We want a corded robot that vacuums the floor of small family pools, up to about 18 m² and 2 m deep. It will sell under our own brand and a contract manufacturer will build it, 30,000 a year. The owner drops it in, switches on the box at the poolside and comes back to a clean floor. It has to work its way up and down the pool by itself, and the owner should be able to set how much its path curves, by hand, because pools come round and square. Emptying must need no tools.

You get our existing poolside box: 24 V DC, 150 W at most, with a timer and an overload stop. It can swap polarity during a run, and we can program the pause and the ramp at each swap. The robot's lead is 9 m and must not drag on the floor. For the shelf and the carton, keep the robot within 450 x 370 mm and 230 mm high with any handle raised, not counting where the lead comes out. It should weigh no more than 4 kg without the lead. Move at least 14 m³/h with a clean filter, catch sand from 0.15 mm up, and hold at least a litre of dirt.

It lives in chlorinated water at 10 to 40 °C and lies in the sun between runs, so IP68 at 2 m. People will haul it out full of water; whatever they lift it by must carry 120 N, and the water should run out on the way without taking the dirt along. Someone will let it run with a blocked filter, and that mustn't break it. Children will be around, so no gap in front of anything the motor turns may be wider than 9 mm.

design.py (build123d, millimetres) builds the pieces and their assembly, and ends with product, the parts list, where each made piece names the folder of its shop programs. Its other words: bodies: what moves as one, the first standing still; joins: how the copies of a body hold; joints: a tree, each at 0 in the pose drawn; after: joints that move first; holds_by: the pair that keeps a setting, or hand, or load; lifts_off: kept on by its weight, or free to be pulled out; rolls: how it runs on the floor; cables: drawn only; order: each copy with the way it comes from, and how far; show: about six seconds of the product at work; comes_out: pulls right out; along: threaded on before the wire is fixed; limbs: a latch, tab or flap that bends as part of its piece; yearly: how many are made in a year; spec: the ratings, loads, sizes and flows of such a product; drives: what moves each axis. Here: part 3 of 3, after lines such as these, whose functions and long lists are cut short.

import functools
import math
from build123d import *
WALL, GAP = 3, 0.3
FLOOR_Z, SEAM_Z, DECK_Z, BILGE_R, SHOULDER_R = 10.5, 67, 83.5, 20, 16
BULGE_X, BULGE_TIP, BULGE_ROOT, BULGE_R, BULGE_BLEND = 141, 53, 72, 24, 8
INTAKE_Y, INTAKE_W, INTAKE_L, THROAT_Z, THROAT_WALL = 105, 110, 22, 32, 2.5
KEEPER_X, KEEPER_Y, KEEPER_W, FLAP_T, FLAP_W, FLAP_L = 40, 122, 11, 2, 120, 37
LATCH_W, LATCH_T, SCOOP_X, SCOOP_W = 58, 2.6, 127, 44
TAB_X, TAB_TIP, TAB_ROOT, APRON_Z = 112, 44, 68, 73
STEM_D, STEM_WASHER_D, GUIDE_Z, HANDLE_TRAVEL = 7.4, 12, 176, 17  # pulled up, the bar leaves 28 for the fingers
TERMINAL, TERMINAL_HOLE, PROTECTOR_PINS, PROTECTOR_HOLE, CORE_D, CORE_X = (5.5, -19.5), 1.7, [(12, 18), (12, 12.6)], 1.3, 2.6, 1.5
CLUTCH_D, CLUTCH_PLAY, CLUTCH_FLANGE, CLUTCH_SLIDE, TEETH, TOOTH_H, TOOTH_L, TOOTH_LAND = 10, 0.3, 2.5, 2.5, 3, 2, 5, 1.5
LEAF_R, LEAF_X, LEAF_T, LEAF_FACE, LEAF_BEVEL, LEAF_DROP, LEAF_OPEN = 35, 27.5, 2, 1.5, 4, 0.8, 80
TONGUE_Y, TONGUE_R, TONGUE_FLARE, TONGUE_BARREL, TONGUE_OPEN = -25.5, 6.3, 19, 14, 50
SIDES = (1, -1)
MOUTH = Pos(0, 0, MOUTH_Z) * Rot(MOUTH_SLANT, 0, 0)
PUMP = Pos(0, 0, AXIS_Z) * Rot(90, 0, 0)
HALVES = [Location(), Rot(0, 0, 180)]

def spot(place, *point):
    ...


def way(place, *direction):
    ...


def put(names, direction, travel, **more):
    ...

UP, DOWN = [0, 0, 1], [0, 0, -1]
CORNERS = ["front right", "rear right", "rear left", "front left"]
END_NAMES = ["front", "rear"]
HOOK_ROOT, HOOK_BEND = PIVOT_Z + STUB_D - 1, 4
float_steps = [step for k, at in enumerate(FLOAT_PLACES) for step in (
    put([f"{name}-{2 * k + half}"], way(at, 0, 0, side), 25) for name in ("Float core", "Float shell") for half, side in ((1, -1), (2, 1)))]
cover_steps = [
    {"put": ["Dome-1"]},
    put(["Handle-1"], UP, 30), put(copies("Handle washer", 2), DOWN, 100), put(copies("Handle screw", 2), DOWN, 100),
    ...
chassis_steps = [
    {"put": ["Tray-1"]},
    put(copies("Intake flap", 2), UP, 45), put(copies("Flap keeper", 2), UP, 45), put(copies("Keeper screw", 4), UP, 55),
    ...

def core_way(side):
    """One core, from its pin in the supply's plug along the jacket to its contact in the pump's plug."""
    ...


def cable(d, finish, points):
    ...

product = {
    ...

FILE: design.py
    # The hooks and the intake flaps bend along their length, and the drain flaps bend open too when the robot is lifted
    "limbs": [
        *[{"name": f"{side} hook", "of": f"Latch-{k}", "box": [[TAB_X - 1, -LATCH_W, HOOK_ROOT], [BULGE_X + 2, LATCH_W, DECK_Z + 1]],
           "at": spot(at, BULGE_X - LATCH_T, 0, HOOK_ROOT), "axis": way(at, 0, 1, 0), "range": [0, HOOK_BEND]}
          for k, (side, at) in enumerate(zip(("right", "left"), HALVES), 1)],
        *[{"name": f"{name} intake", "of": f"Intake flap-{k}", "box": [[-FLAP_W, -FLAP_L, -1], [FLAP_W, -KEEPER_W / 2 - 2, FLAP_T + 1]],
           "at": spot(at, 0, KEEPER_Y - KEEPER_W / 2 - 2, THROAT_Z + FLAP_T / 2), "axis": way(at, -1, 0, 0), "range": [0, 70]} for k, (name, at) in enumerate(zip(END_NAMES[::-1], HALVES), 1)],
    ],
    # Both impellers and both clutches have one hand, so each way of turning drives one impeller, frees the other and draws its flaps shut:
    # about 15.5 m3/h, 10 N of thrust along the body, and 3 N across it with the nozzle turned right over.
    "drives": [{"joint": "pump", "by": ["Motor stator-1", "Motor rotor-1"], "rated": 0.25, "peak": 0.38, "speed": 16800}],  # 4.3 A rated; the peak is at the supply's 6.25 A
    "rolls": {"along": [0, 1, 0], "wheels": [[f"{corner} wheel", f"Tyre-{k}"] for k, corner in enumerate(CORNERS, 1)]},
    # One rail: 24 V DC, 6.25 A at most, from the poolside box, which is fused, times and reverses the motor, and stops it on overload; the box is left out
    # At each reversal it pauses for 1 s and then runs the motor up over 2 s, so that the clutch takes hold at low speed.
    # Plug - floating cable 2 x 1.5 mm2 - gland - pump's plug - socket - thermal protector - suppressor board (transient diode, chokes, capacitors) - motor's terminals.
    "cables": [cable(CORE_D, colour, points) for colour, points in zip(("brown plastic", "blue plastic"), map(core_way, SIDES))],
    "order": [
        *chassis_steps,
        {"group": "top", "steps": [*cover_steps, *float_steps]},
        put(["@top"], UP, 75, aside={"right hook": [32, 0, 8], "left hook": [-32, 0, 8]}),
    ],

    "show": [
        {"move": {"front nozzle": 20, "rear nozzle": -20, "rear clutch.slide": CLUTCH_SLIDE}, "seconds": 0.6},
        {"move": {"pump": 360, "rear clutch.turn": -360, "front right leaf": LEAF_OPEN, "front left leaf": LEAF_OPEN, "front tongue": TONGUE_OPEN, "front intake": 60, "rear intake": 60}, "seconds": 0.4},
        {"move": {"pump": 2520, "rear clutch.turn": -2520, "roll": 400}, "seconds": 1.5, "steady": True},
        {"move": {"rear clutch.slide": 0, "front clutch.slide": CLUTCH_SLIDE}, "seconds": 0.2},
        {"move": {"pump": 2160, "front clutch.turn": -360, "front right leaf": 0, "front left leaf": 0, "front tongue": 0, "rear right leaf": LEAF_OPEN, "rear left leaf": LEAF_OPEN, "rear tongue": TONGUE_OPEN}, "seconds": 0.5},
        {"move": {"pump": 0, "front clutch.turn": -2520, "roll": 0}, "seconds": 1.5, "steady": True},
        {"move": {"rear right leaf": 0, "rear left leaf": 0, "rear tongue": 0, "front intake": 0, "rear intake": 0, "front nozzle": 0, "rear nozzle": 0, "handle": HANDLE_TRAVEL}, "seconds": 0.7},
        {"move": {"handle": 0, "front clutch.slide": 0}, "seconds": 0.4},
    ],
    "spec": {"grams": 3400, "volts": 24, "watts": 150, "ip": 68, "depth_m": 2, "rpm": 2800, "celsius": [10, 40],
             "loads": [{"on": "Handle-1", "newtons": 120, "way": UP}],  # lifted out full of water
             "flows": [{"of": "water", "bar": 0.1, "in": [0, INTAKE_Y, FLOOR_Z + 5], "out": spot(PUMP * MOUTH, 12, 8, -WALL), "bore": 12,
                        "open": {"rear intake": 60, "front intake": 60, "front right leaf": LEAF_OPEN, "front left leaf": LEAF_OPEN, "front tongue": TONGUE_OPEN}}]},
}
